**Background**
Owners of in-ground pools want the floor and walls cleaned daily by the filter pump they already have. We make pool fittings on our own lines with our own tooling, and need a suction automatic pool cleaner to sell beside them, about 30,000 a year. Worn pieces will be sold as spares. We have a toolroom, plastics moulding, extrusion, machining, welding and assembly, and outside suppliers of castings, pressings, springs, rubber, foam, sheet goods and fasteners.

**Goals**
- Roam floors and coved walls of concrete, tile, vinyl liner or fibreglass unattended, at 2 m/min or more on 4.5 m³/h.
- Start by itself whenever the pump starts.
- Free itself from corners, steps and ladders, and never suck itself fast to a smooth floor.
- Take in sand, leaves, small twigs and hard debris up to 8 mm. Behind the inlet, every passage clears 16 mm.
- Let the owner change what wears on the floor by hand, and inner wearing pieces with no more than a screwdriver.

**Constraints**
- The only supply is the pump's suction: 4.5 to 6 m³/h, with at most 0.3 bar lost in the cleaner.
- It takes 38 mm (1½ in) hose cuffs, and wider cuffs of 47 to 58 mm bore. The hose must not wind up.
- Ready for use, it fits within 850 × 460 × 600 mm high, and weighs at most 1.8 kg dry.
- It sinks unaided in fresh or salt water, lands ready to work, and serves to 3 m depth.
- It survives being pulled off the floor by its hose with 100 N while the pump runs.
- It lives in chlorinated or salt water up to 35 °C and in full sun. Nothing may rust, or scratch a liner.

The designer's answer:

**What the water can give**

Suction is all I have. At the low flow, 0.3 bar × 4.5 m³/h is 30,000 Pa × 0.00125 m³/s = 37.5 W at best, with sand in every gap. A turbine with geared wheels could use part of that, but its blades would have to pass 16 mm debris and its gears would have to be sealed from grit. A soft diaphragm valve has fewer pieces, but a twig can hold its lips open and it flexes at every beat. I choose water hammer: a loose wedge shuts a pipe, and the column of water that was moving up it jerks the cleaner toward the hose. With one pipe, each stroke would stop the pump's whole flow. With two, shut in turn, the water keeps moving.

The impulse of a stroke is density × length × flow: 1000 × 0.427 × 0.00125 = 0.53 N·s. The bore drops out, so the length counts. At 45° the forward share is 0.38 N·s, on about 2.3 kg of cleaner and contained water, or 0.16 m/s. For 2 m/min at an estimated eight strokes a second I need 4.2 mm a stroke, which allows about 7 N of floor drag. Tubes half as long would give a quarter of the stroke. Laying them at 30° gives more forward thrust, but moves the front wheel's centre some 65 mm further out and drops the hose end by 117 mm, toward the steps. So I keep 45° and 427 mm.

The tubes are 32 × 1.5 mm PVC, extruded and sawn, at 42 mm centres, cemented 25 mm deep or more at both ends.

**Getting the wedge off its seat**

The flapper is a TPU wedge of 85 mm radius. It rocks 17° between two flat seats that stand 42° apart. Its apex is a bead in a notch with parallel walls, so it cannot roll out, and there is no pin for sand to cut.

The danger is that the flow holds it on one seat. The manifold above the tubes therefore has a walled U inside its bulb, which turns the open tube's jet into the shut one. At 4.5 m³/h the jet moves at 1.9 m/s and carries 1.8 kPa. Each duct is about 26 mm across where it meets its seat at 21°, so it opens as an oval of about 1500 mm², 47 mm from the apex: 1.8 kPa × 1500 mm² × 47 mm = 0.13 N·m at most. That must beat the suction on the wedge's open side, which I cannot settle on paper. Below the flapper, a baffle keeps it in place and narrows the inlet to a window 19 mm wide. The jet from it lowers the pressure on the open side, and the window sits off centre so that the wedge starts from rest.

The head is ASA, which stands sun, moulded as a shoe and a valve body. In one piece, the cores for the foot and those for the tubes would lie at 45° to each other. Apart, each mould has its cores square, and the two are cemented with 6 mm laps on the cheeks. The manifold is two identical ASA halves, cemented with tongue and groove. A two-start neck thread is what lets both halves be alike.

**Holding the floor without locking to it**

A rigid plate would lose its seal on a coved wall, so the skirt is a soft TPU disc 400 mm across, 413 mm over its fin tips. Sealed completely at 0.3 bar it would press down with π × 0.2² × 30,000 = 3.8 kN, so it must leak by design. It has 45 grooves of 7 × 1.6 mm underneath (500 mm²), 45 holes of 4.6 mm, and two side windows in the shoe of about 330 mm² each. Seven fins in each of nine fans lead the edge up walls.

The disc turns on a 90 mm journal on the bottom cover. Under the cover sits a TPU foot pad with eight slots, 15 mm wide and 9.5 mm high. Only pad and disc touch the floor, and with a new pad the screw heads are 6.2 mm above it.

**Sinking, turning, getting free**

A 4 mm stainless ring round the inlet weighs about 110 g, or 96 g under water. A hollow float on a hoop lifts about 155 g, and the rest weighs about 225 g in water, so the cleaner sinks with 70 g to spare. Without the ring it would float. Cast zinc would corrode in salt water, and stainless strip is stamped in one stroke.

A float fixed to the tubes would need no hinge, but it would catch under ladder rungs. Mine swings from 18° forward to about 100° back. At 165 mm it gives at most 1.5 N × 0.165 m = 0.25 N·m, far above the friction of its loose pins. At 3 m depth its 2.2 mm wall, taken as a flat clamped plate, sees 0.75 × 0.03 × (35.8/2.2)² = 6 MPa, low for ASA.

In front, a free wheel 369 mm across rolls along walls. Its track is tilted 15° from square to the tubes, so the rim reaches further forward and meets an upright wall about 46 mm before the hose end does. A bowed LDPE strap, 23 × 5 mm, runs below the tubes from head to collar and bridges step edges. Its lowest point is about 15 mm off the floor. Wheel and hoop are PP, which bears the bending of their snap fits.

**The hose end**

An acetal spigot turns on a PTFE washer under a PP union nut. Suction pulls its shoulder onto the washer, which is then bearing and seal in one, with an estimated drag of 0.03 N·m at 0.15 bar. The spigot is 38.3 mm along its shank and takes 38 mm cuffs directly. A soft stepped cone over it takes wider ones.

At 100 N along the tubes, the shoulder bears on 212 mm² of the nut's lip: 0.5 MPa. The nut's three turns of thread overlap the neck's by 0.7 mm, about 300 mm² in all: 0.3 MPa. The tube sockets see 100/(2 × π × 32 × 25) = 0.02 MPa, and the head's laps 100/(2 × 46 × 6) = 0.18 MPa. The vertical share of 71 N pulls off centre on the cover's four screws, but even one alone would see only 71/(π × 2.9 × 8) = 1 MPa along its thread.

At 30,000 a year every plastic piece except the tubes and the washer is injection moulded. Screws and the strap button's steel washer are bought. There are no cables.

**Order of work**

Valve body onto shoe, then flapper, baffle and its screw from below. Ballast, disc, cover, four screws and pad follow. The hoop springs into the head, the tubes are cemented, and the strap clicks into its fins. The manifold arrives with collar, washer, spigot and nut fitted. Wheel, cone and float go on last.

In service the pad peels off by hand. The disc then stretches 14% over the cover's 104 mm rim. Five screws free the flapper.

**Verdicts**

- Size: met, 749 × 413 × 531 mm within 850 × 460 × 600 mm. Mass: met, about 1.5 kg by estimate against 1.8 kg.
- Debris: 8 mm passes the pad, new or worn. Its slots are 9.5 mm high, which leaves 1 mm of pad above them, and its wear dimples are 1 mm deep, so that it is changed at 9.5 − 1 = 8.5 mm. Slots of 9 mm and dimples of 3 mm would end at 6 mm and stop an 8 mm stone. The price is that the pad lasts about a third as long as with 3 mm to wear. Whether an 8 mm stone gets under the soft disc, whose grooves are only 1.6 mm high, is to be tested. Behind the inlet 16 mm is met as drawn, with little to spare: the baffle's window narrows to about 18 mm, and the way between U and bulb is about 17 mm. A 16 mm ball has to pass the first mouldings.
- Pressure loss: to be tested. I estimate about 0.27 bar at 6 m³/h, close to the limit. If it runs over, the baffle's window is the first size to widen.
- Speed, self-starting, roaming and climbing, freeing itself, and not sticking: to be tested. Grip and drag come from the same leaks, so groove and window areas may need tuning.
- Sinking and landing: to be tested. 70 g is a thin margin, and sea water would take about half of it. Should the weighed pieces fall short, the ring must get heavier.
- 3 m depth: met on stress, since 6 MPa is about a seventh of ASA's yield and leaves room for creep at 35 °C. The float's welds are to be leak-tested.
- Hose pull: met along the tubes, from spigot to foot, at 1 MPa or less, far under what the plastics or a sound cement bond bear. A pull across them bends the tubes and the head's cemented joint with up to 100 N × 0.66 m = 66 N·m. That stress has to be worked out, and the 6 mm laps deepened if they are too weak; then it is to be tested, as are the soft cone's grip and the soft disc's hold on the cover at 100 N.
- Cuffs: 38 mm met by the 38.3 mm shank. The cone's ribs of 48, 54 and 59.6 mm span the wider range, but bores between the steps are to be tested.
- Hose winding: not shown. The swivel's drag doubles to 0.06 N·m at 0.3 bar, and whether a hose turns it before it coils has to be measured, also with sand at the washer.
- Service: met on tools, since the cover, baffle and flapper need only a screwdriver. The hand force that works the disc over the rim is to be tested.
- Water and sun: missed in warm salt water, where the only metal, 316 stainless, can still pit. Ring, button washer and screws need a metal that stands it, such as super duplex steel or, for the screws, titanium; it costs more and has to be proven in a soak at 35 °C, in salt water with pool chlorine. What slides on the floor is soft, but the wheel, float and strap button that touch walls and steps are hard plastic, so marks on a liner are to be tested. PP, LDPE and acetal are moulded in stabilised grades, but acetal suffers under shock chlorination, so life is to be tested.

One more weakness stays open: head and manifold are cemented, so a twig stuck in the U has to be flushed out. If trials show that it can't be, the manifold needs a joint that opens.

**Pitting steel**

The model that follows still has 316, which holds up its release for salt pools.

design.py (build123d, millimetres) builds the pieces and their assembly, and ends with product, the parts list, where each made piece names the folder of its shop programs. Its other words: bodies: what moves as one, the first standing still; joins: how the copies of a body hold; joints: a tree, each at 0 in the pose drawn; holds_by: the pair that keeps a setting, or hand, or load; stops: copies that meet at the end of a range; order: each copy with the way it comes from, and how far; show: about six seconds of the product at work; yearly: how many are made in a year; spec: the ratings, loads, sizes and flows of such a product; lead: screwed in along its way. Part 1 of 2:

FILE: design.py
"""Twin-tube suction pool cleaner. A loose wedge in the head shuts each tube in turn, and the water hammer drives it along."""
import functools
from math import copysign, cos, radians, sin, tan

from build123d import *


DRAFT = 1
FOOTED = (Align.CENTER, Align.CENTER, Align.MIN)

# Layout. "Along" is measured up the tubes from the float arm's pivot, "over" from their middle toward the blue tube.
LEAN = 45
PIVOT = Vector(84, 0, 119)
TUBE_D, TUBE_WALL, TUBE_PITCH = 32, 1.5, 42  # 32 mm PVC tube
TUBE_FROM, TUBE_TO = -9, 418
TUBE_LENGTH = TUBE_TO - TUBE_FROM
SOCKET_R = TUBE_D / 2 + 0.05  # cement gap at the socket's floor; draft opens it toward the mouth
SOCKET_DRAFT = 0.5

# Disc
DISC_HOLE_R, DISC_HUB_R, DISC_HUB_Z = 45.5, 61, (13.5, 16.5)  # hub under the flange
DISC_TOP = [(63, 14.8), (108, 8.6), (150, 3.8), (172, 2.8)]
DISC_UNDER = [(63, 11.8), (108, 5.7), (150, 1), (172, 0)]
DISC_UNDER_SLOPES = [(1, -0.14), (1, 0)]
FAN_R, LOBE_R, NOTCH_R, FAN_SPAN = 200, 197, 191.5, 27
FANS, FINS, FIN_STEP = 9, 7, 4.2
FIN_FROM, FIN_TOP, FIN_REACH, FIN_ROOT_W, FIN_TIP_W = 139, 14.5, 6.5, 3.8, 2
VENT_D, VENT_FROM, VENT_PITCH, VENTS = 4.6, 108, 18.3, 5
GROOVES, GROOVE_W, GROOVE_DEPTH, GROOVE_FROM = 45, 7, 1.6, 88  # 500 mm2 that sweep the floor from the edge inward, also when the disc is sucked flat
EDGE_RAMP = (183, 190)  # the lands between the grooves run out here, so that the edge rides over dirt
DISC_TURN = 14

# Head
WALL = 3
FLANGE_R, FLANGE_FLAT, FLANGE_Z = 57, 47, (17, 20.5)
CHEEK, CHEEK_EDGE_R = 28, 4
NOTCH_ALONG, APEX_R, SEAT_ANGLE = -18, 3.2, 21  # notch of the flapper
NOTCH_DEPTH, NOTCH_MOUTH = 2.5, 4.5  # behind the notch's centre: end of its parallel walls, start of the seats
APRON_X, APRON_R = 44, 12  # the front wall comes down upright onto the flange
NOSE = [(17, -46.5, -28.5), (85, -14, -10.5)]  # height, x of the nose's middle, x where it meets the cheeks
SEAM_ALONG, LIP_H, LIP_HALF, LIP_Y = -99, 6, 23, 26.4  # lip inside the seam
ROOM_DRAFT, ROOM_HALF, ROOM_FRONT = 0.8, 25.3, 39
MOUTH_ALONG, MOUTH_R, MOUTH_BEAD_H, MOUTH_BEAD_W = 16, 18.8, 0.7, 2.4
DUCT_END, DUCT_R, DUCT_OUTER_R = -97, 12, 15.2  # ducts from the seats to the tubes
CREST = [(-5, 41, 9), (-16, 46.5, 13), (-30, 52.5, 16), (-48, 55.5, 17), (-68, 54, 16.5),
         (-88, 50.5, 14.5), (-108, 45, 11.5), (-128, 36.5, 9), (-144, 28.5, 8), (-157, 20.5, 7)]  # along, over, half width
CREST_EDGE, CREST_CROWN, CREST_WEB = 1.6, 0.13, 2.2
CEMENT_GAP = 0.15  # in the cemented seats of shoe and collar
CREST_HOLES, CREST_HOLE_D = [(-50, 46), (-68, 44.5), (-86, 42)], 5
WING = [(-24, 18.5, 39.5, 1.4), (-21.5, 28, 40, 1.6), (-14.5, 35.5, 41.5, 2.4), (-3.5, 39, 43, 3), (11, 38.5, 44, 3),
        (25, 37.5, 45, 3), (34, 38.5, 43.5, 3), (40, 41, 38.5, 2.6), (43.5, 44, 30, 1.6)]  # x, z, reach, rise at the root
WING_ROOT, WING_EDGE = 23, 1.6
WINDOW = [(-19, 22.5), (12.5, 22.5), (12.5, 34), (-11, 34), (-17, 29)]
GILL_W, EYE, EYE_D = 1.2, (-103, 33.5), 5
TIE_RIBS, TIE_RIB_T, TIE_RIB_HALF = (-7.8, 0, 7.8), 1.9, 16
PIVOT_BOSS_D, PIVOT_BOSS_HALF = 10, 17.5
ANCHOR_FINS, ANCHOR_HALF, ANCHOR_T = [(53, 91), (47, 83), (41, 75)], 18.5, 2.8  # height, front
FOOT_SCREW_R, FOOT_SCREW_ANGLES = 38, (67.5, 112.5, 247.5, 292.5)
SCREW_D, SCREW_LENGTH, SCREW_HEAD_D, SCREW_HEAD_H = 2.9, 9.5, 5.5, 2.4  # thread-forming pan head
BOSS_D, PILOT_D, SCREW_HOLE_D, FOOT_PILOT_TOP = 6.2, 2.3, 3.2, 18.7
BAFFLE_SCREW_X, BAFFLE_PILOT_DEPTH = -18.5, 8.5

# Valve and foot
FLAPPER_R, FLAPPER_APEX_R, FLAPPER_ANGLE, FLAPPER_HALF = 85, 3, 12.5, 23.3
FLAPPER_POCKET, FLAPPER_POCKET_HALF, FLAPPER_WEB = (-78.5, -8), 17.5, 2.6
FLAPPER_NECK, FLAPPER_SHOULDER = (3.3, 2.3), 6  # behind the apex: place and half thickness of the neck, start of the faces
FLAPPER_RIBS, FLAPPER_RIB_R, FLAPPER_RIB_H = (-10, 0, 10), 2.5, 1.3
DIMPLE_PITCH, DIMPLE_BALL_R, DIMPLE_DEPTH, DIMPLE_ANGLE = 13, 8, 1.5, 7
SWING = SEAT_ANGLE - FLAPPER_ANGLE
BAFFLE_T, BAFFLE_GAP, BAFFLE_SHELF, BAFFLE_HALF = 3, 1.2, 57, 25
BAFFLE_WINDOW, BAFFLE_WINDOW_HALF = (-12, 31), 9.5  # narrower than the ducts, so that its jet draws the flapper off its seat; off centre, so that it starts
BAFFLE_RIB_X, BAFFLE_RIB_Y, BAFFLE_RIB_T = (-14, 32), 20, 1.8
TOE_HALF, TOE_X, HEEL_T = 8, 41, 2
INLET_R, COVER_R, COVER_Z, JOURNAL_R, JOURNAL_WALL = 22, 52, (10.5, 13), 45, 2.5
COVER_RIM_T, COVER_RIM_W, PAD_LIP = 1.1, 2.2, 1.6  # the pad's lip hooks over the cover's stepped rim
SCREW_SEAT_Z, CUP_D, CUP_FLOOR = 8.6, 9.6, 1.5  # the cover's cups take the shoe's bosses
PAD_R, PAD_WIDEST, PAD_SOLE_R, PAD_SOLE_T = 56, 10, (29, 47), 5.5
PAD_SLOTS, PAD_SLOT_W, PAD_SLOT_H = 8, 15, 9.5  # 1210 mm2
WEAR_MARK_R, WEAR_MARK_D, PAD_WEAR = 44, 3, 1  # the pad is changed when these dimples are gone, while its slots still pass 8 mm
BALLAST_R, BALLAST_FLAT, BALLAST_T = 42.1, 32.5, FLANGE_Z[0] - COVER_Z[1]

# Manifold and swivel
SOCKET_END, SOCKET_OUTER_R = 392, 19
BEND_ALONG, BEND_R, MANIFOLD_WALL = 433, 20, 2.7
LOBE = [(420, 11, 17), (427, 18, 26), (437, 22.5, 33), (447, 24.5, 36.5), (457, 25.3, 37.5), (467, 25.8, 35.8), (476, 26.2, 31.5), (484, 26.3, 26.8)]  # along, half depth, half width
LOBE_FULLNESS = 2.6
SEAM_RIB_H, SEAM_RIB_T = 0.6, 0.8
SEAM_SWELL, TONGUE_W, TONGUE_H, TONGUE_PLAY, CEMENT_TRAP = 0.6, 1, 1.2, 0.05, 0.4  # the wall swells inward for the seam's tongue and groove
PASSAGE_ALONG, PASSAGE_R, PASSAGE_FOOT, PASSAGE_T = 452, 15.5, 18, 2.4  # the U inside the bulb: centre and radius of its roof, half width on the floor, wall
OUTLET_HALF, OUTLET_TOP, OUTLET_R = 12, 450, 6  # in both sides of the U
BEAD_R, BEAD_Z, BEAD_CONE = 28.5, (483, 486), 6
NECK_R, NECK_TOP, NECK_BORE_R = 22, 503, 18.9
THREAD_R, THREAD_PITCH, THREAD_STARTS, THREAD_FROM, THREAD_RIBS = 23, 3, 2, 488.5, 4  # two starts, so that both halves of the manifold are alike
THREAD_CREST, THREAD_FLANK, NUT_CREST_R = 0.7, 30, 22.3
PIP_R, PIP_TOP, PIP_FLANK = 23.7, 488.2, 30  # detent that keeps the nut tight and frees at about 1 N m
NUT_R, NUT_TOP, NUT_LIP = 26.3, 511, 3
WASHER_T, WASHER_R = 1.5, 21.9
SHOULDER_T, SHOULDER_R, SWIVEL_PLAY = 3, 21.9, 0.3
HOSE_D = 38  # push fit for 38 mm (1 1/2 in) pool hose
SPIGOT_FROM, SPIGOT_TO, SPIGOT_BORE_R, SPIGOT_PILOT_R = 495, 553, 16.3, 18.5
SHANK_R, BARB_R = (HOSE_D + 0.3) / 2, (HOSE_D + 1) / 2  # tight in the cuff all along, and 1 mm at the barb
BARB_Z, BARB_NECK_R, BARB_NECK_FROM = 549, 18.5, 543
SPIGOT_JOURNAL_R, SPIGOT_JOURNAL_TO = BARB_R + 0.1, 512.5  # runs in the nut's lip, which the barb has to pass
CONE_FROM, CONE_TO, CONE_FLANGE_R, CONE_FLANGE_T = 513, 564, 31.7, 3.5
CONE_TIGHT = 0.5  # on the radius
CONE_RIBS = [(533, 29.8, 24), (544, 27, 23.2), (554.5, 24, 21.3)]  # along, crest radius, radius of the root below

# Collar and deflector
COLLAR_Z, COLLAR_WALL = (394.5, TUBE_TO), 2.6
TRACK_ALONG, TRACK_TILT, TRACK_R, TRACK_T, TRACK_FIELD_R = 408, 15, 49.8, 3, 45
COLLAR_FINS, COLLAR_FIN_FRONT, COLLAR_FIN_HALF = (396.5, 404, 411.5), 56, 17
COLLAR_FIN_ROOT_T, COLLAR_FIN_T_AT_STRAP, COLLAR_FIN_TIP_T = 4, 2.6, 1.8
HUB_PLAY, HUB_R, HUB_Z, HUB_ROOF = 0.3, 54.5, (-1.2, 5.4), 1.3
TABS, TAB_W, TAB_DROP, LUG_W, LUG_REACH = 18, 6.4, 6.2, 9.2, 2
TAB_T, TAB_GAP = 1, 1.4  # each tab hangs free from the hub's roof
HOOK, HOOK_LEDGE_ANGLE = 1.4, 15  # reach under the track, and the slope by which it lets go
RIM_R, RIM_W, RIM_T, DISH, SPOKE_ROOT_Z = 181, 6.6, 4.2, 19.4, 3
SPOKES, SPOKE_T, SPOKE_RIB_W, SPOKE_RIB_H = 6, 2.6, 2.2, 2.8
SPOKE = [(53, -10, 3), (85, -13, -5), (115, -11, -3.5), (145, -6.5, 3), (165, -3, 10), (180, 0, 17.5)]  # radius, angles of its two edges
DEFLECTOR_TURN = -32

# Float
ARM_LEAN, ARM_D, ARM_TOP, ARM_HALF, ARM_FOOT_HALF = 4, 5.5, 221, 32, 30
ARM_RANGE = [-103.5, 13.9]  # crossbar on the crest, float on the blue tube
CROSSBAR_Z, CROSSBAR_D, FLOAT_Z = 95, 5, 165
CROSSBAR_BLEND_R, CROSSBAR_BLEND_T = 5, 3
LEG_RIB_Z, LEG_RIB_H, LEG_RIB_T = (6, 70, 135), 2.6, 2.4  # from, highest, to
PIN_PLAY, ARM_PIN_END, ARM_COLLAR_D, ARM_COLLAR_T = 0.25, 2, 9.5, 3  # pins nearly meet, so that the float cannot pull one out sideways on a wall
FLOAT_R, FLOAT_HALF, FLOAT_EDGE_R, FLOAT_WALL = 38, 28, 22, 2.2
BAND_T, BAND_SPIGOT = 1.8, 4
AXLE_D, AXLE_DEPTH = 4.5, 6

# Strap
STRAP_W, STRAP_T, SLOT_PLAY = 23, 5, 0.2
STRAP_LOW, STRAP_HIGH = (-72, -42.7), (414, -45.5)  # its two tips: along, over
STRAP_CREST, STRAP_BELLY, STRAP_KNEE, STRAP_BENDS = 21, (264, -7), 116, (43, 58, 245, 100)  # corners of its middle line, and the radii there
STRAP_BARB_H, STRAP_BARB_LENGTH, STRAP_BARB_BACK = 0.9, 4, 55  # the back's angle lets it be pulled out again
STRAP_LEAF_T, STRAP_RELIEF_W, STRAP_RELIEF_LENGTH = 1.4, 1.7, 13.5  # the barb rides on a leaf over a slot
STRAP_STOP_H, STRAP_STOP_LENGTH, STRAP_LEAD = 1.2, 2.5, 1.5
BUTTON = Vector(362, 0, 220)
BUTTON_R, BUTTON_FACE_R, BUTTON_CAP_H, BUTTON_DOME_H, BUTTON_WALL = 15, 10.5, 8, 11.5, 2
STUD_D, STUD_H = 3.2, 7
WEIGHT_D, WEIGHT_BORE, WEIGHT_T = 17, 6.4, 3  # DIN 7349 M6 washer


def slope(angle):
    return tan(radians(angle))


def polar(r, angle):
    return r * cos(radians(angle)), r * sin(radians(angle))


def leaning(origin, angle):
    """A plane whose z rises forward at that angle to the floor, and whose y is the product's."""
    c, s = polar(1, angle)
    return Plane(origin, x_dir=(s, 0, -c), z_dir=(c, 0, s))


TUBES = leaning(PIVOT, LEAN)
SIDE = Plane(PIVOT, x_dir=TUBES.z_dir, z_dir=(0, -1, 0))


def at(along, over=0, y=0):
    return TUBES.from_local_coords((-over, y, along))


def flat(point):
    return point.X, point.Z


NOTCH = at(NOTCH_ALONG)
SEAM = TUBES.offset(SEAM_ALONG)
TRACK = leaning(at(TRACK_ALONG), LEAN + TRACK_TILT)
TRACK_ON_COLLAR = leaning((0, 0, TRACK_ALONG), 90 + TRACK_TILT)
FOOT_SCREWS = [polar(FOOT_SCREW_R, a) for a in FOOT_SCREW_ANGLES]
FIN_ANGLES = [(i - (FINS - 1) / 2) * FIN_STEP for i in range(FINS)]
OVER = TUBE_PITCH / 2
SLOT_W = STRAP_W + 2 * SLOT_PLAY
SLOT_T = STRAP_T + SLOT_PLAY
FOOT_BOSS_Z = SCREW_SEAT_Z + CUP_FLOOR
HUB_BORE_R = TRACK_R + HUB_PLAY
TAB_R = HUB_BORE_R + 0.15


def turned(points, arc=360):
    """The solid of revolution about Z of an outline of (radius, height)."""
    with BuildPart() as solid:
        with BuildSketch(Plane.XZ):
            Polygon(*points, align=None)
        revolve(revolution_arc=arc)
    return solid.part


def normals(points):
    """A section plane square to the curve through (x, z) points at each of them; its y points to the curve's left."""
    spine = [Vector(x, 0, z) for x, z in points]
    ways = [(spine[min(k + 1, len(spine) - 1)] - p).normalized() if k == 0 else (p - spine[k - 1]).normalized() if k == len(spine) - 1
            else (p - spine[k - 1]).normalized() + (spine[k + 1] - p).normalized() for k, p in enumerate(spine)]
    return [Plane(p, x_dir=(0, 1, 0), z_dir=way) for p, way in zip(spine, ways)]


# ---------------------------------------------------------------- disc

def fan_edge(angle):
    """Radius of the disc's edge at that angle from the middle of a fan."""
    return FAN_R - (FAN_R - NOTCH_R) * (2 * angle / FAN_SPAN) ** 2


def disc_fin(edge):
    """A fin along X that rises from the sheet and leans out over the edge."""
    tip = edge + FIN_REACH
    with BuildPart() as fin:
        with BuildSketch(Plane.XZ):
            with BuildLine():
                ThreePointArc((FIN_FROM, 4), (FIN_FROM + 28, 11.8), (tip, FIN_TOP))
                Polyline((tip, FIN_TOP), (tip, FIN_TOP - 1), (edge - 1, 1.8), (FIN_FROM + 8, 1.8), (FIN_FROM, 4))
            make_face()
        extrude(amount=FIN_ROOT_W, both=True)
        with BuildSketch(Plane.YZ):
            Polygon((-FIN_ROOT_W / 2, 1), (FIN_ROOT_W / 2, 1), (FIN_TIP_W / 2, FIN_TOP + 1), (-FIN_TIP_W / 2, FIN_TOP + 1), align=None)
        extrude(amount=tip + 1, mode=Mode.INTERSECT)
    return fin.part


def disc_groove():
    """A channel along X in the disc's underside, open at the edge"""
    roof, end = [(r, z + GROOVE_DEPTH) for r, z in DISC_UNDER], FAN_R + 2
    with BuildPart() as groove:
        with BuildSketch(Plane.XZ):
            with BuildLine():
                Spline(*roof, tangents=DISC_UNDER_SLOPES)
                Polyline(roof[-1], (end, GROOVE_DEPTH), (end, -1), (roof[0][0], -1), roof[0])
            make_face()
            Polygon((GROOVE_FROM - 10, -2), (end + 1, -2), (end + 1, 18), (GROOVE_FROM + 10, 18), align=None, mode=Mode.INTERSECT)
        extrude(amount=GROOVE_W / 2, both=True)
    return groove.part


def make_disc():
    """The sealing disc: nine fans of fins that lift its edge over walls, and nine rows of holes that limit its grip.
    With the foot pad off, its hub is worked over the cover's rim by hand."""
    pitch, rim = 360 / FANS, FAN_R + 2
    low, high = DISC_HUB_Z
    with BuildPart() as disc:
        with BuildSketch(Plane.XZ):
            with BuildLine():
                Polyline(DISC_UNDER[0], (PAD_R + 2, low), (DISC_HOLE_R + 0.6, low), (DISC_HOLE_R + 0.1, low + 0.5), (DISC_HOLE_R, high), (DISC_HUB_R, high), DISC_TOP[0])
                Spline(*DISC_TOP, tangents=[(1, -0.14), (1, 0)])
                Polyline(DISC_TOP[-1], (rim, DISC_TOP[-1][1]), (rim, GROOVE_DEPTH), (EDGE_RAMP[1], GROOVE_DEPTH), (EDGE_RAMP[0], 0), DISC_UNDER[-1])
                Spline(*DISC_UNDER, tangents=DISC_UNDER_SLOPES)
            make_face()
        revolve()
        with BuildSketch(Plane.XY.offset(-1)):
            with BuildLine():
                for k in range(FANS):
                    mid = k * pitch
                    ThreePointArc(polar(NOTCH_R, mid - FAN_SPAN / 2), polar(FAN_R, mid), polar(NOTCH_R, mid + FAN_SPAN / 2))
                    ThreePointArc(polar(NOTCH_R, mid + FAN_SPAN / 2), polar(LOBE_R, mid + pitch / 2), polar(NOTCH_R, mid + pitch - FAN_SPAN / 2))
            make_face()
            with Locations(*[polar(VENT_FROM + i * VENT_PITCH, (k + 0.5) * pitch) for k in range(FANS) for i in range(VENTS)]):
                Circle(VENT_D / 2, mode=Mode.SUBTRACT)
        extrude(amount=DISC_HUB_Z[1] + 2, mode=Mode.INTERSECT)
        groove = disc_groove()
        with PolarLocations(0, GROOVES, start_angle=pitch / 2):
            add(groove, mode=Mode.SUBTRACT)
        fan = [Rot(0, 0, a) * disc_fin(fan_edge(a)) for a in FIN_ANGLES]
        with PolarLocations(0, FANS):
            add(fan)
    return disc.part


# ---------------------------------------------------------------- head

def seat_over(along, radius=APEX_R):
    """How far a seat, or the face so far from the notch's centre, lies from the tubes' middle."""
    return radius / cos(radians(SEAT_ANGLE)) + (NOTCH_ALONG - along) * slope(SEAT_ANGLE)


def chamber_outline():
    """The chamber's V in the side view: round about the notch, and upright at the foot of its front wall."""
    radius, far = APEX_R + WALL + CHEEK * slope(DRAFT) / 2, -200
    apex = at(NOTCH_ALONG + radius / sin(radians(SEAT_ANGLE)))
    back, knee = at(far, seat_over(far, radius)), (APRON_X, apex.Z - (apex.X - APRON_X) * slope(LEAN + SEAT_ANGLE))
    with BuildSketch(Plane.XZ) as outline:
        with BuildLine():
            FilletPolyline(flat(back), flat(apex), knee, (APRON_X, 0), radius=(radius, APRON_R))
            Polyline((APRON_X, 0), (back.X, 0), flat(back))
        make_face()
    return outline.sketch


def seats_outline():
    """The V of the two seats. It ends in a notch with parallel walls"""
    far, mouth = -270, NOTCH_ALONG - NOTCH_MOUTH
    upper = [(NOTCH_ALONG, APEX_R), (NOTCH_ALONG - NOTCH_DEPTH, APEX_R + NOTCH_DEPTH * slope(DRAFT)), (mouth, seat_over(mouth)), (far, seat_over(far))]
    with BuildSketch(SIDE) as outline:
        with BuildLine():
            Polyline(*upper, *[(s, -t) for s, t in upper[::-1]])
            ThreePointArc((NOTCH_ALONG, -APEX_R), (NOTCH_ALONG + APEX_R, 0), upper[0])
        make_face()
    return outline.sketch


def behind_nose(inset):
    """All that lies behind the nose, which is round at the flange and nearly flat at the top."""
    (z0, tip0, side0), (z1, tip1, side1) = NOSE
    with BuildPart() as behind:
        for z in (z0 - 12, z1):
            share = (z - z0) / (z1 - z0)
            tip, side = tip0 + (tip1 - tip0) * share, side0 + (side1 - side0) * share
            with BuildSketch(Plane.XY.offset(z)):
                with BuildLine():
                    side, half = side + 0.2 * (side - tip) + inset, CHEEK + 1.8 - inset / 2
                    ThreePointArc((side, half), (tip + inset, 0), (side, -half))
                    Polyline((side, -half), (-250, -half), (-250, half), (side, half))
                make_face()
        loft()
    return behind.part


@functools.cache
def chamber():
    """The outside of the valve chamber."""
    with BuildPart() as outside:
        extrude(chamber_outline(), amount=CHEEK, both=True, taper=DRAFT)
        cheeks = outside.faces().filter_by(Plane.XZ)
        fillet([e for f in cheeks for e in f.edges() if e.center().Z > 5 and e.center().X > -FLANGE_R], CHEEK_EDGE_R)
        split(bisect_by=Plane.XY.offset(FLANGE_Z[0] + 1))
        add(behind_nose(0), mode=Mode.SUBTRACT)
        nose = outside.faces().filter_by(lambda f: f.center().X < NOSE[1][1] and f.center().Z > FLANGE_Z[1]).sort_by(SortBy.AREA)[-1]
        fillet([e for e in nose.edges() if e.center().Z > FLANGE_Z[1]], CHEEK_EDGE_R - 0.8)
    return outside.part


@functools.cache
def chamber_room():
    """The valve chamber, open downward. Its two flat walls are the flapper's seats"""
    low, high = FLANGE_Z[0] - 10, PIVOT.Z
    wide, narrow = [ROOM_HALF - (z - FLANGE_Z[0]) * slope(ROOM_DRAFT) for z in (low, high)]
    with BuildPart() as room:
        extrude(seats_outline(), amount=CHEEK, both=True)
        with BuildSketch(Plane.XZ):
            Polygon((20, low), (ROOM_FRONT + 0.3, low), (ROOM_FRONT, 28), (20, 28), align=None)
        extrude(amount=CHEEK, both=True)
        with BuildSketch(Plane.YZ):
            Polygon((-wide, low), (wide, low), (narrow, high), (-narrow, high), align=None)
        extrude(amount=200, both=True, mode=Mode.INTERSECT)
        add(behind_nose(WALL), mode=Mode.SUBTRACT)
    return room.part


def head_bore(beyond=0.0):
    """A tube's socket with its lead-in, and the duct that runs on to the seat."""
    mouth = SOCKET_R + (MOUTH_ALONG - TUBE_FROM) * slope(SOCKET_DRAFT)
    return turned([(0, DUCT_END), (DUCT_R, DUCT_END), (TUBE_D / 2 - TUBE_WALL + 0.2, TUBE_FROM), (SOCKET_R, TUBE_FROM), (mouth, MOUTH_ALONG - 0.6),
                   (mouth + 0.6, MOUTH_ALONG), (mouth + 0.6, MOUTH_ALONG + 1 + beyond), (0, MOUTH_ALONG + 1 + beyond)])


def head_slot(beyond=0.0):
    """The strap's way through the three fins."""
    with BuildPart() as slot:
        with Locations(TUBES * Pos(-STRAP_LOW[1] - SLOT_PLAY / 2, 0, STRAP_LOW[0] - 4)):
            Box(SLOT_T, SLOT_W, 45 + beyond, align=FOOTED)
    return slot.part


def crest():
    """The crowned band over the head, on a web with three holes."""
    with BuildPart() as band:
        for plane, (_, _, half) in zip(normals([flat(at(s, t)) for s, t, _ in CREST[::-1]]), CREST[::-1]):
            drop = half * CREST_CROWN
            with BuildSketch(plane):
                with BuildLine():
                    ThreePointArc((-half, -drop), (0, 0), (half, -drop))
                    Polyline((half, -drop), (half, -drop - CREST_EDGE), (0, -drop - CREST_EDGE - half * slope(1.5)), (-half, -drop - CREST_EDGE), (-half, -drop))
                make_face()
        loft()
        with BuildSketch(SIDE):
            Polygon(*[(s - 1, t - 2) for s, t, _ in CREST[:-1]], (CREST[-2][0], OVER), (CREST[0][0] - 1, OVER), align=None)
            with Locations(*CREST_HOLES):
                Circle(CREST_HOLE_D / 2, mode=Mode.SUBTRACT)
        extrude(amount=CREST_WEB / 2, both=True)
    return band.part


def wing():
    """The wavy fin that roofs a side window."""
    with BuildPart() as fin:
        for plane, (_, _, reach, rise) in zip(normals([row[:2] for row in WING]), WING):
            top = WING_EDGE / 2
            with BuildSketch(plane):
                with BuildLine():
                    Bezier((WING_ROOT, top + rise * 1.5), (WING_ROOT + (reach - WING_ROOT) * 0.4, top + 0.4), (reach, top))
                    Polyline((reach, top), (reach, -top), (WING_ROOT, -top - 0.5), (WING_ROOT, top + rise * 1.5))
                make_face()
        loft()
    return fin.part


def head_flange():
    """The round flange over the disc, cut flat at the front. Its top falls off to both sides for draft."""
    low, high = FLANGE_Z
    reach = FLANGE_R + 1
    edge = high - reach * slope(0.7)
    with BuildPart() as flange:
        add(turned([(0, low), (FLANGE_R - 3, low), (FLANGE_R, low + 1.2), (FLANGE_R, high + 1), (0, high + 1)]))
        with BuildSketch(Plane.YZ):
            Polygon((-reach, low), (reach, low), (reach, edge), (0, high), (-reach, edge), align=None)
        extrude(amount=reach, both=True, mode=Mode.INTERSECT)
        with BuildSketch():
            Polygon((FLANGE_FLAT + 0.6, 0), (FLANGE_FLAT - 0.2, -45), (reach, -45), (reach, 45), (FLANGE_FLAT - 0.2, 45), align=None)
        extrude(amount=high + 1, mode=Mode.SUBTRACT)
    return flange.part


def anchor_fin(z, front):
    """One of the three level fins that take the strap's lower end."""
    with BuildPart() as fin:
        with BuildSketch(Plane.XY.offset(z)) as plan:
            Polygon((38, -ANCHOR_HALF), (front - 0.8, -ANCHOR_HALF), (front, 0), (front - 0.8, ANCHOR_HALF), (38, ANCHOR_HALF), align=None)
            fillet([v for v in plan.vertices() if v.X > 40 and abs(v.Y) > 1], 8)
        extrude(amount=ANCHOR_T, both=True)
        thin = ANCHOR_T / 2 - 20 * slope(DRAFT)
        with BuildSketch(Plane.YZ.offset(30)):
            Polygon((-20, z - thin), (0, z - ANCHOR_T / 2), (20, z - thin), (20, z + thin), (0, z + ANCHOR_T / 2), (-20, z + thin), align=None)
        extrude(amount=70, mode=Mode.INTERSECT)
    return fin.part


def duct():
    """The outside of a socket, with a bead round its mouth, and of its duct."""
    bead, foot = MOUTH_R + MOUTH_BEAD_H, MOUTH_ALONG - MOUTH_BEAD_W
    return turned([(0, SEAM_ALONG - 1), (DUCT_OUTER_R, SEAM_ALONG - 1), (MOUTH_R, TUBE_FROM), (MOUTH_R, foot), (bead, foot + MOUTH_BEAD_H),
                   (bead, MOUTH_ALONG - 0.5), (bead - 0.5, MOUTH_ALONG), (0, MOUTH_ALONG)])


def seam_lip(gap=0.0):
    """The lips by which the valve body laps the shoe's cheeks. With a gap, the step in the cheeks that takes them"""
    deep, half = LIP_H + gap, LIP_HALF + gap
    with BuildPart() as lip:
        with BuildSketch(SIDE):
            Polygon((SEAM_ALONG - deep, -half), (SEAM_ALONG + 1, -half - (deep + 1) * slope(LEAN + DRAFT)), (SEAM_ALONG + 1, half + 0.15), (SEAM_ALONG - deep, half), align=None)
        extrude(amount=CHEEK, both=True)
        with BuildSketch(SEAM.offset(2)):
            Rectangle(4 * LIP_HALF, 2 * (LIP_Y + gap))
        extrude(amount=-deep - 3, taper=DRAFT, mode=Mode.INTERSECT)
    return lip.part


def make_valve_body():
    """The head's upper part: the flapper's notch and seats, both tube sockets, the pivot boss and the strap's anchor.
    It is moulded apart from the shoe and cemented at the line on the cheeks, since its cores must lie square to each other"""
    with BuildPart() as body:
        add(chamber())
        with Locations(TUBES * Pos(-OVER, 0), TUBES * Pos(OVER, 0)):
            add(duct())
        add([anchor_fin(*row) for row in ANCHOR_FINS])
        # the front wall's foot is cemented on the flange, and a lip laps each of the shoe's cheeks
        split(bisect_by=SEAM)
        add(Pos(0, 0, CEMENT_GAP / 2) * head_flange(), mode=Mode.SUBTRACT)
        add(seam_lip())
        # web, ribs and pivot boss between the sockets
        with BuildSketch(SIDE):
            with Locations((TIE_RIBS[-1], 0)):
                Rectangle(TIE_RIBS[-1] - NOTCH_ALONG - APEX_R - 1, OVER, align=(Align.MAX, Align.CENTER))
        extrude(amount=CREST_WEB / 2, both=True)
        with BuildSketch(SIDE):
            with Locations(*[(s, 0) for s in TIE_RIBS]):
                Rectangle(TIE_RIB_T, TUBE_PITCH - 8)
        extrude(amount=TIE_RIB_HALF, both=True, taper=0.6)
        with BuildSketch(SIDE):
            Circle(PIVOT_BOSS_D / 2)
        extrude(amount=PIVOT_BOSS_HALF, both=True, taper=0.6)
        # waterways, the strap's slot and the float arm's bearing
        add(chamber_room(), mode=Mode.SUBTRACT)
        with Locations(TUBES * Pos(-OVER, 0), TUBES * Pos(OVER, 0)):
            add(head_bore(), mode=Mode.SUBTRACT)
        add(head_slot(60), mode=Mode.SUBTRACT)
        bore = ARM_D / 2 + PIN_PLAY
        with Locations(SIDE):
            add(turned([(0, -PIVOT_BOSS_HALF), (bore + 0.6, -PIVOT_BOSS_HALF), (bore + 0.08, 0.5 - PIVOT_BOSS_HALF), (bore - 0.08, 0), (bore + 0.08, PIVOT_BOSS_HALF - 0.5),
                        (bore + 0.6, PIVOT_BOSS_HALF), (0, PIVOT_BOSS_HALF)]), mode=Mode.SUBTRACT)
    return body.part


def between_wings():
    """The valve body's place between the tips of the two wings."""
    with BuildPart() as place:
        with BuildSketch(Plane.XY.offset(FLANGE_Z[1] + 1)):
            Polygon((10, -CHEEK), (90, -CHEEK - 80 * slope(0.6)), (90, CHEEK + 80 * slope(0.6)), (10, CHEEK), align=None)
        extrude(amount=35)
        split(bisect_by=SEAM)
    return place.part


def make_shoe():
    """The head's lower part: flange, nose, side windows under their wings, and the crest, which reaches up over the valve body."""
    with BuildPart() as shoe:
        add(chamber().split(SEAM, Keep.BOTTOM))
        add(head_flange())
        side = wing() - between_wings()
        add([side, side.mirror(Plane.XZ)])
        add(crest() - chamber().split(SEAM) - (TUBES * Pos(-OVER - CEMENT_GAP, 0) * duct()).split(SEAM))
        # the eye and the gill line on each cheek
        for cheek in (SIDE, Plane(PIVOT, x_dir=TUBES.z_dir, z_dir=(0, 1, 0))):
            up = cheek.y_dir.dot(SIDE.y_dir)
            with Locations(cheek * Pos(EYE[0], up * EYE[1], CHEEK - 5)):
                Cone(EYE_D / 2 + 0.8, EYE_D / 2 - 0.6, 5.8, align=FOOTED)
            with Locations(cheek * Pos(SEAM_ALONG, -up, CHEEK - 0.5)):
                Box(GILL_W, 62, 0.8, align=(Align.MAX, Align.CENTER, Align.MIN))
        add(chamber_room(), mode=Mode.SUBTRACT)
        add(seam_lip(CEMENT_GAP), mode=Mode.SUBTRACT)
        with BuildSketch(Plane.XZ) as window:
            Polygon(*WINDOW, align=None)
            fillet(window.vertices(), 1.5)
        extrude(amount=CHEEK + 1, both=True, mode=Mode.SUBTRACT)
        # bosses for the baffle's and the foot's screws
        with Locations((BAFFLE_SCREW_X, 0, BAFFLE_SHELF)):
            Cone(BOSS_D / 2, BOSS_D / 2 + 0.2, 16, align=FOOTED)
            Cylinder(PILOT_D / 2, BAFFLE_PILOT_DEPTH, align=FOOTED, mode=Mode.SUBTRACT)
        with Locations(*[(x, y, FOOT_BOSS_Z) for x, y in FOOT_SCREWS]):
            Cone(BOSS_D / 2 - 0.1, BOSS_D / 2 + 0.1, FLANGE_Z[0] - FOOT_BOSS_Z + 0.5, align=FOOTED)
            Cone(PILOT_D / 2 + 0.04, PILOT_D / 2 - 0.04, FOOT_PILOT_TOP - FOOT_BOSS_Z, align=FOOTED, mode=Mode.SUBTRACT)
    return shoe.part


# ---------------------------------------------------------------- valve and foot

def make_flapper():
    """The hammer wedge, about its apex: a round bead on a neck, two cheeks, a ribbed web and a curved, dimpled end"""
    touch = Vector(*polar(FLAPPER_APEX_R, 90 - FLAPPER_ANGLE))
    corner = touch + Vector(*polar((FLAPPER_R ** 2 - FLAPPER_APEX_R ** 2) ** 0.5, 180 - FLAPPER_ANGLE))
    shoulder = (-FLAPPER_SHOULDER, touch.Y + (touch.X + FLAPPER_SHOULDER) * slope(FLAPPER_ANGLE))
    bead = polar(FLAPPER_APEX_R, 115)
    length, middle = FLAPPER_POCKET[1] - FLAPPER_POCKET[0], sum(FLAPPER_POCKET) / 2
    with BuildPart() as flapper:
        with BuildSketch(Plane.XZ):
            with BuildLine():
                RadiusArc((FLAPPER_APEX_R, 0), bead, -FLAPPER_APEX_R)
                Polyline(bead, (-FLAPPER_NECK[0], FLAPPER_NECK[1]), shoulder, corner)
                RadiusArc(corner, (-FLAPPER_R, 0), -FLAPPER_R)
                Line((-FLAPPER_R, 0), (FLAPPER_APEX_R, 0))
            make_face()
        extrude(amount=FLAPPER_HALF + 1, both=True)
        with BuildSketch():
            Rectangle(200, 2 * FLAPPER_HALF)
        extrude(amount=25, taper=0.6, mode=Mode.INTERSECT)
        with BuildSketch(Plane.XY.offset(25)):
            with Locations((middle, 0)):
                RectangleRounded(length + 0.8, 2 * FLAPPER_POCKET_HALF + 0.8, 2.5)
        extrude(amount=FLAPPER_WEB - 25, taper=DRAFT, mode=Mode.SUBTRACT)
        with BuildSketch(Plane.YZ.offset(middle)):
            with Locations(*[(y, FLAPPER_WEB + FLAPPER_RIB_H - FLAPPER_RIB_R) for y in FLAPPER_RIBS]):
                Circle(FLAPPER_RIB_R)
            Rectangle(2 * FLAPPER_HALF, FLAPPER_WEB, mode=Mode.SUBTRACT)
        extrude(amount=length / 2 + 0.5, both=True)
        centre = polar(FLAPPER_R + DIMPLE_BALL_R - DIMPLE_DEPTH, 180 - DIMPLE_ANGLE)
        with Locations(*[(centre[0], k * DIMPLE_PITCH, centre[1]) for k in (-1, 0, 1)]):
            Sphere(DIMPLE_BALL_R, mode=Mode.SUBTRACT)
        add(flapper.part.rotate(Axis.X, 180))
    return flapper.part


def baffle_line(under):
    """A line through the baffle as (x, z), so far under its upper face: shelf, slope along the flapper's end, and toe."""
    slant = at(NOTCH_ALONG - FLAPPER_R - BAFFLE_GAP - under)
    levels = (BAFFLE_SHELF - under, FLANGE_Z[0] - under)
    return [(-40, levels[0]), *[(slant.X + (slant.Z - z) * slope(LEAN), z) for z in levels], (TOE_X + 5, levels[1])]


def baffle_rib():
    """A gusset across the baffle's knee, so that suction does not bow the plate onto the flapper"""
    knee_x, knee_z = baffle_line(BAFFLE_T)[1]
    back, front = [Vector(x, 0, knee_z - max(x - knee_x, 0) * slope(LEAN)) for x in BAFFLE_RIB_X]
    edge = front - back
    with BuildPart() as rib:
        with BuildSketch(Plane((back + front) / 2, x_dir=edge, z_dir=edge.cross(Vector(0, 1, 0)))):
            Rectangle(edge.length, BAFFLE_RIB_T)
        extrude(amount=4 * BAFFLE_T, taper=-1.5 * DRAFT)
        with BuildSketch(Plane.XZ):
            Polygon(*baffle_line(BAFFLE_T / 2), (TOE_X, 0), (-TOE_X, 0), align=None)
        extrude(amount=BAFFLE_RIB_T, both=True, mode=Mode.INTERSECT)
    return rib.part


def make_baffle():
    """The plate that keeps the flapper in its notch and narrows the inlet. Its toe is trapped between the flange and the bottom cover"""
    sole = FLANGE_Z[0] - BAFFLE_T
    with BuildPart() as baffle:
        with BuildSketch(Plane.XZ):
            Polygon(*baffle_line(0), *baffle_line(BAFFLE_T)[::-1], align=None)
        extrude(amount=BAFFLE_HALF + 1, both=True)
        with BuildSketch(Plane.XY.offset(sole)):
            with BuildLine():
                back, front = BAFFLE_SCREW_X - 5.8, ROOM_FRONT - 6
                ThreePointArc((back + 8.5, BAFFLE_HALF), (back, 0), (back + 8.5, -BAFFLE_HALF))
                Polyline((back + 8.5, -BAFFLE_HALF), (front, -BAFFLE_HALF), (TOE_X, -TOE_HALF), (TOE_X, TOE_HALF), (front, BAFFLE_HALF), (back + 8.5, BAFFLE_HALF))
            make_face()
        extrude(amount=BAFFLE_SHELF, taper=ROOM_DRAFT, mode=Mode.INTERSECT)
        with BuildSketch(Plane.XY.offset(BAFFLE_SHELF)):
            with Locations((sum(BAFFLE_WINDOW) / 2, 0)):
                RectangleRounded(BAFFLE_WINDOW[1] - BAFFLE_WINDOW[0], 2 * BAFFLE_WINDOW_HALF, 7)
        extrude(amount=sole - BAFFLE_SHELF, taper=ROOM_DRAFT, mode=Mode.SUBTRACT)
        with Locations((BAFFLE_SCREW_X, 0, BAFFLE_SHELF)):
            Hole(SCREW_HOLE_D / 2)
        with BuildSketch(Plane.XY.offset(sole)):
            with Locations((TOE_X - HEEL_T, 0)):
                Rectangle(HEEL_T, 2 * TOE_HALF - 2)
        extrude(amount=COVER_Z[1] + 0.2 - sole, taper=DRAFT)
        with Locations((0, -BAFFLE_RIB_Y), (0, BAFFLE_RIB_Y)):
            add(baffle_rib())
    return baffle.part


def make_ballast():
    """The weight round the inlet, clamped between the cover and the shoe. Its flat clears the baffle's toe, so it goes in one way only."""
    with BuildPart() as ballast:
        with BuildSketch() as plan:
            Circle(BALLAST_R)
            split(bisect_by=Plane.YZ.offset(BALLAST_FLAT), keep=Keep.BOTTOM)
            with Locations(*[Rot(0, 0, a) * Pos(FOOT_SCREW_R + 5, 0) for a in FOOT_SCREW_ANGLES]):
                SlotCenterToCenter(10, BOSS_D + 0.6, mode=Mode.SUBTRACT)
            fillet([v for v in plan.vertices() if abs(Vector(v).length - BALLAST_R) < 0.01], BALLAST_T / 2)
            Circle(INLET_R + 0.5, mode=Mode.SUBTRACT)
        extrude(amount=BALLAST_T)
    return ballast.part


def make_bottom_cover():
    """The journal that the disc turns on, and its lower flange, whose stepped rim takes the foot pad"""
    low, high, top, inner = *COVER_Z, FLANGE_Z[0], JOURNAL_R - JOURNAL_WALL
    step, seat = COVER_R - COVER_RIM_W, BOSS_D / 2 + 0.1
    with BuildPart() as cover:
        with BuildSketch(Plane.XZ):
            Polygon((INLET_R + 0.8, low), (COVER_R - 0.4, low), (COVER_R, low + 0.4), (COVER_R, low + COVER_RIM_T), (step + 0.1, low + COVER_RIM_T + 0.3), (step, high),
                    (JOURNAL_R, high), (JOURNAL_R - 0.1, top - 0.5), (JOURNAL_R - 0.6, top), (inner + 0.4, top), (inner, top - 0.4), (inner - 0.1, high), (INLET_R, high), (INLET_R, low + 0.8), align=None)
        revolve()
        cup_hole = turned([(0, SCREW_SEAT_Z), (SCREW_HOLE_D / 2, SCREW_SEAT_Z), (SCREW_HOLE_D / 2, FOOT_BOSS_Z), (seat - 0.05, FOOT_BOSS_Z), (seat, high - 0.4), (seat + 0.4, high), (0, high)])
        with Locations(*[(x, y, SCREW_SEAT_Z) for x, y in FOOT_SCREWS]):
            Cone(CUP_D / 2 - 0.4, CUP_D / 2, low - SCREW_SEAT_Z, align=FOOTED)
        with Locations(*FOOT_SCREWS):
            add(cup_hole, mode=Mode.SUBTRACT)
    return cover.part


def make_foot_pad():
    """The ramped sole that slides on the pool's floor; water and dirt enter between its eight feet. It is stretched over the cover's rim by hand
    and covers the screws. All feet are alike, and the cover's cups key it in any of them"""
    seat, top = COVER_Z[0], COVER_Z[1] - 0.1
    edge, lip = seat + COVER_RIM_T + 0.05, COVER_R - PAD_LIP
    half = PAD_SLOT_W / 2
    with BuildPart() as pad:
        with BuildSketch(Plane.XZ) as section:
            Polygon((PAD_SOLE_R[0], 0), (PAD_SOLE_R[1], 0), (PAD_R, PAD_WIDEST), (PAD_R - 0.2, top), (lip + 0.5, top), (lip, top - 0.5), (lip, edge + 0.25), (COVER_R + 0.05, edge),
                    (COVER_R + 0.05, seat), (INLET_R + 2.1, seat), (INLET_R + 2, PAD_WIDEST), align=None)
            fillet(section.vertices().group_by(Axis.Y)[0], 1.5)
        revolve()
        for k in range(PAD_SLOTS):
            with BuildSketch(Rot(0, 0, k * 360 / PAD_SLOTS) * Plane.YZ.offset(INLET_R).location) as slot:
                Polygon((-half - 1.1, -1), (half + 1.1, -1), (half, PAD_SLOT_H), (-half, PAD_SLOT_H), align=None)
                fillet(slot.vertices().group_by(Axis.Y)[-1], 1.5)
            extrude(amount=PAD_R - INLET_R + 1, mode=Mode.SUBTRACT)
        with BuildSketch(Plane.XY.offset(seat)):
            with PolarLocations(FOOT_SCREW_R, PAD_SLOTS, start_angle=180 / PAD_SLOTS):
                Circle(CUP_D / 2 + 0.2)
            with PolarLocations(PAD_SOLE_R[1], PAD_SLOTS, start_angle=180 / PAD_SLOTS):
                RectangleRounded(3.5, 14, 1.5)
        extrude(amount=PAD_SOLE_T - seat, taper=3, mode=Mode.SUBTRACT)
        with PolarLocations(WEAR_MARK_R, PAD_SLOTS, start_angle=180 / PAD_SLOTS):
            Cone(WEAR_MARK_D / 2, WEAR_MARK_D / 2 - 0.2, PAD_WEAR, align=FOOTED, mode=Mode.SUBTRACT)
    return pad.part


def flat_washer(d, bore, thickness):
    with BuildPart() as washer:
        with BuildSketch():
            Circle(d / 2)
            Circle(bore / 2, mode=Mode.SUBTRACT)
        extrude(amount=thickness)
    return washer.part


def make_screw():
    d, length, head_d, head_h = SCREW_D, SCREW_LENGTH, SCREW_HEAD_D, SCREW_HEAD_H
    with BuildPart() as screw:
        with BuildSketch(Plane.XZ):
            Polygon((0, -length), (0.1 * d, -length), (d / 2, 0.8 * d - length), (d / 2, 0), (head_d / 2, 0), (head_d / 2, 0.58 * head_h), (head_d / 3, head_h), (0, head_h), align=None)
        revolve()
        with Locations((0, 0, head_h)):
            Box(d, d / 4, head_h, mode=Mode.SUBTRACT)
            Box(d / 4, d, head_h, mode=Mode.SUBTRACT)
    return screw.part


# ---------------------------------------------------------------- tubes, manifold and swivel

def make_tube():
    with BuildPart() as tube:
        with BuildSketch():
            Circle(TUBE_D / 2)
            Circle(TUBE_D / 2 - TUBE_WALL, mode=Mode.SUBTRACT)
        extrude(amount=TUBE_LENGTH)
    return tube.part


def bend(radius, floor):
    """The half of the manifold's U on the +X side, from its floor up: a round-edged slab that thins outward for draft."""
    swell = OVER * slope(DRAFT)
    with BuildPart() as slab:
        with BuildSketch(Plane.XY.offset(BEND_ALONG)) as section:
            with BuildLine():
                ThreePointArc((OVER, radius), (OVER + radius, 0), (OVER, -radius))
                Polyline((OVER, -radius), (0, -radius - swell), (0, radius + swell), (OVER, radius))
            make_face()
        extrude(amount=floor - BEND_ALONG)
        revolve(section.sketch, axis=Axis((0, 0, BEND_ALONG), (0, -1, 0)), revolution_arc=90)
    return slab.part


def lobe_rows(wall):
    """The bulb's sections, so far inside its skin."""
    if not wall:
        return LOBE
    swell = SEAM_SWELL * wall / MANIFOLD_WALL
    middle = [(s, a - wall * k, b - (wall + swell) * k) for (s, a, b), k in zip(LOBE[2:-1], (1.15, 1, 1, 1, 1.15))]
    return [(LOBE[1][0] - 3, 10, 17), *middle, (BEAD_Z[0], NECK_BORE_R + 2, NECK_BORE_R + 2.5)]


def lobes(wall=0.0):
    """The bulb that leads the water round both sides of the bend into the neck."""
    rows = lobe_rows(wall)
    with BuildPart() as bulb:
        for along, depth, width in rows:
            power = 2 + (LOBE_FULLNESS - 2) * min(1, (LOBE[-1][0] - along) / 25)
            rays = [polar(1, 180 + k * 15) for k in range(24)]
            reach = [(abs(c) ** power + abs(s) ** power) ** (-1 / power) for c, s in rays]
            with BuildSketch(Plane.XY.offset(along)):
                with BuildLine():
                    Spline(*[(depth * r * c, width * r * s) for (c, s), r in zip(rays, reach)], periodic=True)
                make_face()
        loft()
    return bulb.part


def manifold_bore(beyond=0.0):
    """A tube's socket in the manifold, and the port above it."""
    mouth = SOCKET_R + (TUBE_TO - SOCKET_END) * slope(SOCKET_DRAFT)
    port = TUBE_D / 2 - TUBE_WALL
    return turned([(0, SOCKET_END - 1 - beyond), (mouth + 0.6, SOCKET_END - 1 - beyond), (mouth + 0.6, SOCKET_END), (mouth, SOCKET_END + 0.6),
                   (SOCKET_R, TUBE_TO), (port, TUBE_TO), (port, TUBE_TO + MANIFOLD_WALL + 1), (0, TUBE_TO + MANIFOLD_WALL + 1)])


def on_bead(r):
    """Height of the bead's coned top, on which the nut seats."""
    return BEAD_Z[1] - (r - THREAD_R) * slope(BEAD_CONE)


def thread_rib(crest_r, root_r, z):
    """Half a turn of the neck's round-crested thread on the +X side, rising by one pitch from that height"""
    crest, neck = THREAD_CREST / 2, crest_r + copysign(0.2, root_r - crest_r)
    low, root = [crest + abs(crest_r - r) * slope(THREAD_FLANK) for r in (neck, root_r)]
    with BuildPart() as rib:
        with BuildLine() as path:
            Helix(THREAD_STARTS * THREAD_PITCH, THREAD_PITCH, crest_r, center=(0, 0, z))
        with BuildSketch(Plane.XZ):
            with BuildLine():
                ThreePointArc((neck, z - low), (crest_r, z), (neck, z + low))
                Polyline((neck, z + low), (root_r, z + root), (root_r, z - root), (neck, z - low))
            make_face()
        sweep(path=path.wire(), is_frenet=True)
    return rib.part.rotate(Axis.Z, -90)


def pip(play=0.0):
    """The ramped tooth at the neck's foot that clicks into the nut's mouth"""
    root, tip = NECK_R - 0.9, PIP_R + play
    foot = 0.5 + (tip - root) / slope(PIP_FLANK) + play
    with BuildPart() as tooth:
        with BuildSketch(Plane.XY.offset(PIP_TOP + play)):
            Polygon((root, -foot), (tip, -0.5), (tip, 0.5), (root, foot), align=None)
        extrude(amount=BEAD_Z[1] - PIP_TOP - 0.5)
    return tooth.part


def seam_tongues(play=0.0):
    """The tapered tongues along the +Y edge of a half, round the bulb and up the neck. With play, the grooves that take them"""
    neck = (NECK_R + NECK_BORE_R) / 2
    middle = [((b + inner[2]) / 2, s) for (s, _, b), inner in zip(LOBE[2:-1], lobe_rows(MANIFOLD_WALL)[1:])]
    bulb = [(LOBE[1][2] - 2.2, LOBE[1][0]), *middle, (LOBE[-1][2] - 1.6, BEAD_Z[0] - 0.5)]
    with BuildPart() as tongues:
        for line in (bulb, [(neck, z) for z in (BEAD_Z[1] + 1.5, THREAD_FROM + 6, NECK_TOP - 2)]):
            planes = normals(line)
            for x, half in ((0, TONGUE_W / 2 + play), (-TONGUE_H - CEMENT_TRAP * bool(play), TONGUE_W / 2 - 0.1 + 2 * play)):
                beyond = [-half] + [0] * (len(line) - 2) + [half]
                with BuildSketch(Plane.YZ.offset(x)):
                    with BuildLine():
                        flanks = [Spline(*[flat(p.from_local_coords((0, way * half, end))) for p, end in zip(planes, beyond)]) for way in (-1, 1)]
                        for end in (0, 1):
                            Line(flanks[0] @ end, flanks[1] @ end)
                    make_face()
            loft(ruled=True)
    return tongues.part

def make_manifold_half():
    """One socket and half of the bend, bulb and threaded neck. Two of them are cemented face to face, the tongue of each in the other's groove."""
    inner = BEND_R - MANIFOLD_WALL
    with BuildPart() as half:
        add(bend(BEND_R, TUBE_TO))
        add(lobes())
        add(turned([(0, BEAD_Z[0]), (BEAD_R - 2.5, BEAD_Z[0] - 0.6), (BEAD_R, BEAD_Z[0] + 0.3), (BEAD_R, on_bead(BEAD_R)), (NECK_R, on_bead(NECK_R)), (NECK_R, NECK_TOP - 0.4),
                    (NECK_R - 0.4, NECK_TOP), (0, NECK_TOP)]))
        with Locations((OVER, 0, SOCKET_END)):
            Cone(SOCKET_OUTER_R - (TUBE_TO - SOCKET_END) * slope(SOCKET_DRAFT), SOCKET_OUTER_R, TUBE_TO - SOCKET_END, align=FOOTED)
        # gusset between the bend and the neck
        for along, reach in ((LOBE[4][0] - 2, 33.5), (BEAD_Z[0] + 0.5, BEAD_R - 0.8)):
            with BuildSketch(Plane.XY.offset(along)):
                Polygon((20, -1.1), (reach, -0.8), (reach, 0.8), (20, 1.1), align=None)
        loft()
        # the seam stands out as a fine rib on both lobes
        with BuildSketch(Plane.YZ):
            with BuildLine():
                ribs = [Spline(*[(way * (width + SEAM_RIB_H), along) for along, _, width in LOBE]) for way in (-1, 1)]
                for end in (0, 1):
                    Line(ribs[0] @ end, ribs[1] @ end)
            make_face()
        extrude(amount=SEAM_RIB_T)
        split(bisect_by=Plane.YZ)
        add([thread_rib(THREAD_R, NECK_R - 0.2, THREAD_FROM + k * THREAD_PITCH) for k in range(THREAD_RIBS)])
        add(pip())
        room = bend(inner, TUBE_TO + MANIFOLD_WALL - 1)
        add(room.split(leaning((0, 0, TUBE_TO + MANIFOLD_WALL - 0.3), 90 + DRAFT)), mode=Mode.SUBTRACT)
        add(lobes(MANIFOLD_WALL), mode=Mode.SUBTRACT)
        add(turned([(0, BEAD_Z[0] - 3), (NECK_BORE_R + 3.5, BEAD_Z[0] - 3), (NECK_BORE_R + 2.7, BEAD_Z[0] + 0.2), (NECK_BORE_R, BEAD_Z[1]),
                    (NECK_BORE_R, NECK_TOP - 0.4), (NECK_BORE_R + 0.4, NECK_TOP), (0, NECK_TOP)]), mode=Mode.SUBTRACT)
        with Locations((OVER, 0)):
            add(manifold_bore(), mode=Mode.SUBTRACT)
        # the U's roof has two beads, which carry a peg and a hole
        add(passage())
        add(seam_tongues())
        add(Rot(0, 0, 180) * seam_tongues(TONGUE_PLAY), mode=Mode.SUBTRACT)
    return half.part


def passage():
    """The U's roof and sides inside the bulb. They lead the open tube's jet round into the shut one, which pushes the flapper off its seat.
    The water leaves by an outlet in each side"""
    reach, floor = 31, TUBE_TO + 1
    bead_y, bead_rise = polar(PASSAGE_R, 45)
    bead = PASSAGE_ALONG + bead_rise
    with BuildPart() as walls:
        for x, t in ((0, PASSAGE_T / 2 - 0.15), (reach, PASSAGE_T / 2 + 0.2)):
            with BuildSketch(Plane.YZ.offset(x)):
                with BuildLine():
                    for r in (PASSAGE_R - t, PASSAGE_R + t):
                        ThreePointArc((-r, PASSAGE_ALONG), (0, PASSAGE_ALONG + r), (r, PASSAGE_ALONG))
                    for way in (-1, 1):
                        Polyline((way * (PASSAGE_R - t), PASSAGE_ALONG), (way * (PASSAGE_FOOT - t), floor), (way * (PASSAGE_FOOT + t), floor), (way * (PASSAGE_R + t), PASSAGE_ALONG))
                make_face()
        loft()
        with BuildSketch(Plane.XZ) as outlet:
            Polygon((-1, TUBE_TO), (OUTLET_HALF, TUBE_TO), (OUTLET_HALF, OUTLET_TOP - (OUTLET_HALF + 1) * slope(DRAFT)), (-1, OUTLET_TOP), align=None)
            fillet(outlet.vertices().group_by(Axis.X)[-1].sort_by(Axis.Y)[-1], OUTLET_R)
        extrude(amount=BEND_R, both=True, mode=Mode.SUBTRACT)
        with Locations(*[Plane.YZ * Pos(y, bead) for y in (-bead_y, bead_y)]):
            Cone(2, 2.3, reach, align=FOOTED)
        add(lobes(MANIFOLD_WALL / 2) + bend(BEND_R - MANIFOLD_WALL / 2, TUBE_TO), mode=Mode.INTERSECT)
        with Locations(Plane.YZ * Pos(bead_y, bead)):
            Cone(0.85, 1, 2.5, align=(Align.CENTER, Align.CENTER, Align.MAX))
        with Locations(Plane.YZ * Pos(-bead_y, bead)):
            Cone(1 + TONGUE_PLAY, 0.9, 3, align=FOOTED, mode=Mode.SUBTRACT)
    return walls.part


def make_swivel_nut():
    """Screws down onto the manifold's bead and leaves the spigot's shoulder free to turn. Its thread is stripped from the core like a bottle cap's."""
    lip, bore, wide = NUT_TOP - NUT_LIP, SPIGOT_JOURNAL_R + SWIVEL_PLAY, THREAD_R + 0.35
    under = THREAD_CREST + (THREAD_R - NUT_CREST_R) * slope(THREAD_FLANK) + 0.03
    with BuildPart() as nut:
        with BuildSketch(Plane.XZ):
            Polygon((wide + 0.5, on_bead(wide + 0.5)), (NUT_R + 0.2, on_bead(NUT_R + 0.2)), (NUT_R - 0.2, NUT_TOP - 0.6), (NUT_R - 0.8, NUT_TOP),
                    (bore, NUT_TOP), (bore, lip + 0.4), (bore + 0.4, lip), (wide - 0.35, lip), (wide, BEAD_Z[1] + 0.5), align=None)
        revolve()
        ribs = [thread_rib(NUT_CREST_R, wide + 0.2, THREAD_FROM - under + k * THREAD_PITCH) for k in range(1, THREAD_RIBS)]
        with PolarLocations(0, THREAD_STARTS):
            add(ribs)
            add(pip(0.1), mode=Mode.SUBTRACT)
    return nut.part


def make_thrust_washer():
    """Suction pulls the spigot's shoulder onto it: bearing and seal in one. In PTFE it drags about 30 N mm at 0.15 bar"""
    return flat_washer(2 * WASHER_R, 2 * (SPIGOT_PILOT_R + SWIVEL_PLAY), WASHER_T)


def barb_line(tight=0.0):
    """The spigot's neck, barb and lead-in as (radius, along), or the bore that grips them so tightly."""
    line = [(SHANK_R, BARB_NECK_FROM), (BARB_NECK_R, BARB_Z - 1), (BARB_NECK_R, BARB_Z - 0.3), (BARB_R, BARB_Z), (BARB_R, BARB_Z + 0.6), (BARB_NECK_R - 0.3, SPIGOT_TO)]
    return [(r - tight, z) for r, z in line]


def make_swivel_spigot():
    """The shouldered tube that turns in the neck. A 38 mm hose pushes onto it in place of the cone; its barb holds either"""
    r, low = SPIGOT_PILOT_R, NECK_TOP + WASHER_T
    high, taper = low + SHOULDER_T, slope(0.6)
    with BuildPart() as spigot:
        with BuildSketch(Plane.XZ):
            Polygon((SPIGOT_BORE_R + 0.6, SPIGOT_FROM), (r - 0.6, SPIGOT_FROM), (r - 0.1, SPIGOT_FROM + 0.5), (r, low), (SHOULDER_R, low), (SHOULDER_R, high),
                    (SPIGOT_JOURNAL_R, high), (SPIGOT_JOURNAL_R, SPIGOT_JOURNAL_TO - 0.5), (SHANK_R, SPIGOT_JOURNAL_TO), *barb_line(),
                    (SPIGOT_BORE_R - (SPIGOT_TO - SPIGOT_FROM) * taper, SPIGOT_TO), (SPIGOT_BORE_R, SPIGOT_FROM + 0.6), align=None)
        revolve()
    return spigot.part


def make_hose_cone():
    """The soft stepped adapter for cuffs and ports wider than 38 mm. It is stretched over the spigot, whose barb catches in its groove"""
    grip = SHANK_R - CONE_TIGHT + (BARB_NECK_FROM - CONE_FROM) * slope(0.5)
    ribs = [(CONE_RIBS[0][2] + 1.5, CONE_FROM + CONE_FLANGE_T + 1)]
    for along, crest_r, root_r in CONE_RIBS:
        below = 10.5 if along == CONE_RIBS[0][0] else 6
        ribs += [(root_r, along - below), (crest_r, along - 1.2), (crest_r, along + 0.6)]
    ribs += [(HOSE_D / 2 + 0.3, CONE_RIBS[-1][0] + 4)]
    with BuildPart() as cone:
        with BuildSketch(Plane.XZ):
            with BuildLine():
                FilletPolyline(*ribs, radius=[2, 0.9, 0.9] * len(CONE_RIBS))
                Polyline(ribs[-1], (HOSE_D / 2, CONE_TO - 0.6), (HOSE_D / 2 - 0.6, CONE_TO), (SPIGOT_BORE_R + 0.3, CONE_TO), (SPIGOT_BORE_R - 0.3, SPIGOT_TO), *barb_line(CONE_TIGHT)[::-1],
                         (grip, CONE_FROM + 0.8), (grip + 0.8, CONE_FROM), (CONE_FLANGE_R - 0.8, CONE_FROM), (CONE_FLANGE_R, CONE_FROM + 0.8), (CONE_FLANGE_R, CONE_FROM + CONE_FLANGE_T - 1), ribs[0])
            make_face()
        revolve()
    return cone.part


# ---------------------------------------------------------------- collar and deflector

def stadium(radius, z, to, taper):
    """A sleeve's solid round both sockets, which narrows from z toward to."""
    with BuildPart() as sleeve:
        with BuildSketch(Plane.XY.offset(z)):
            SlotCenterToCenter(TUBE_PITCH, 2 * radius)
        extrude(amount=to - z, taper=taper)
    return sleeve.part
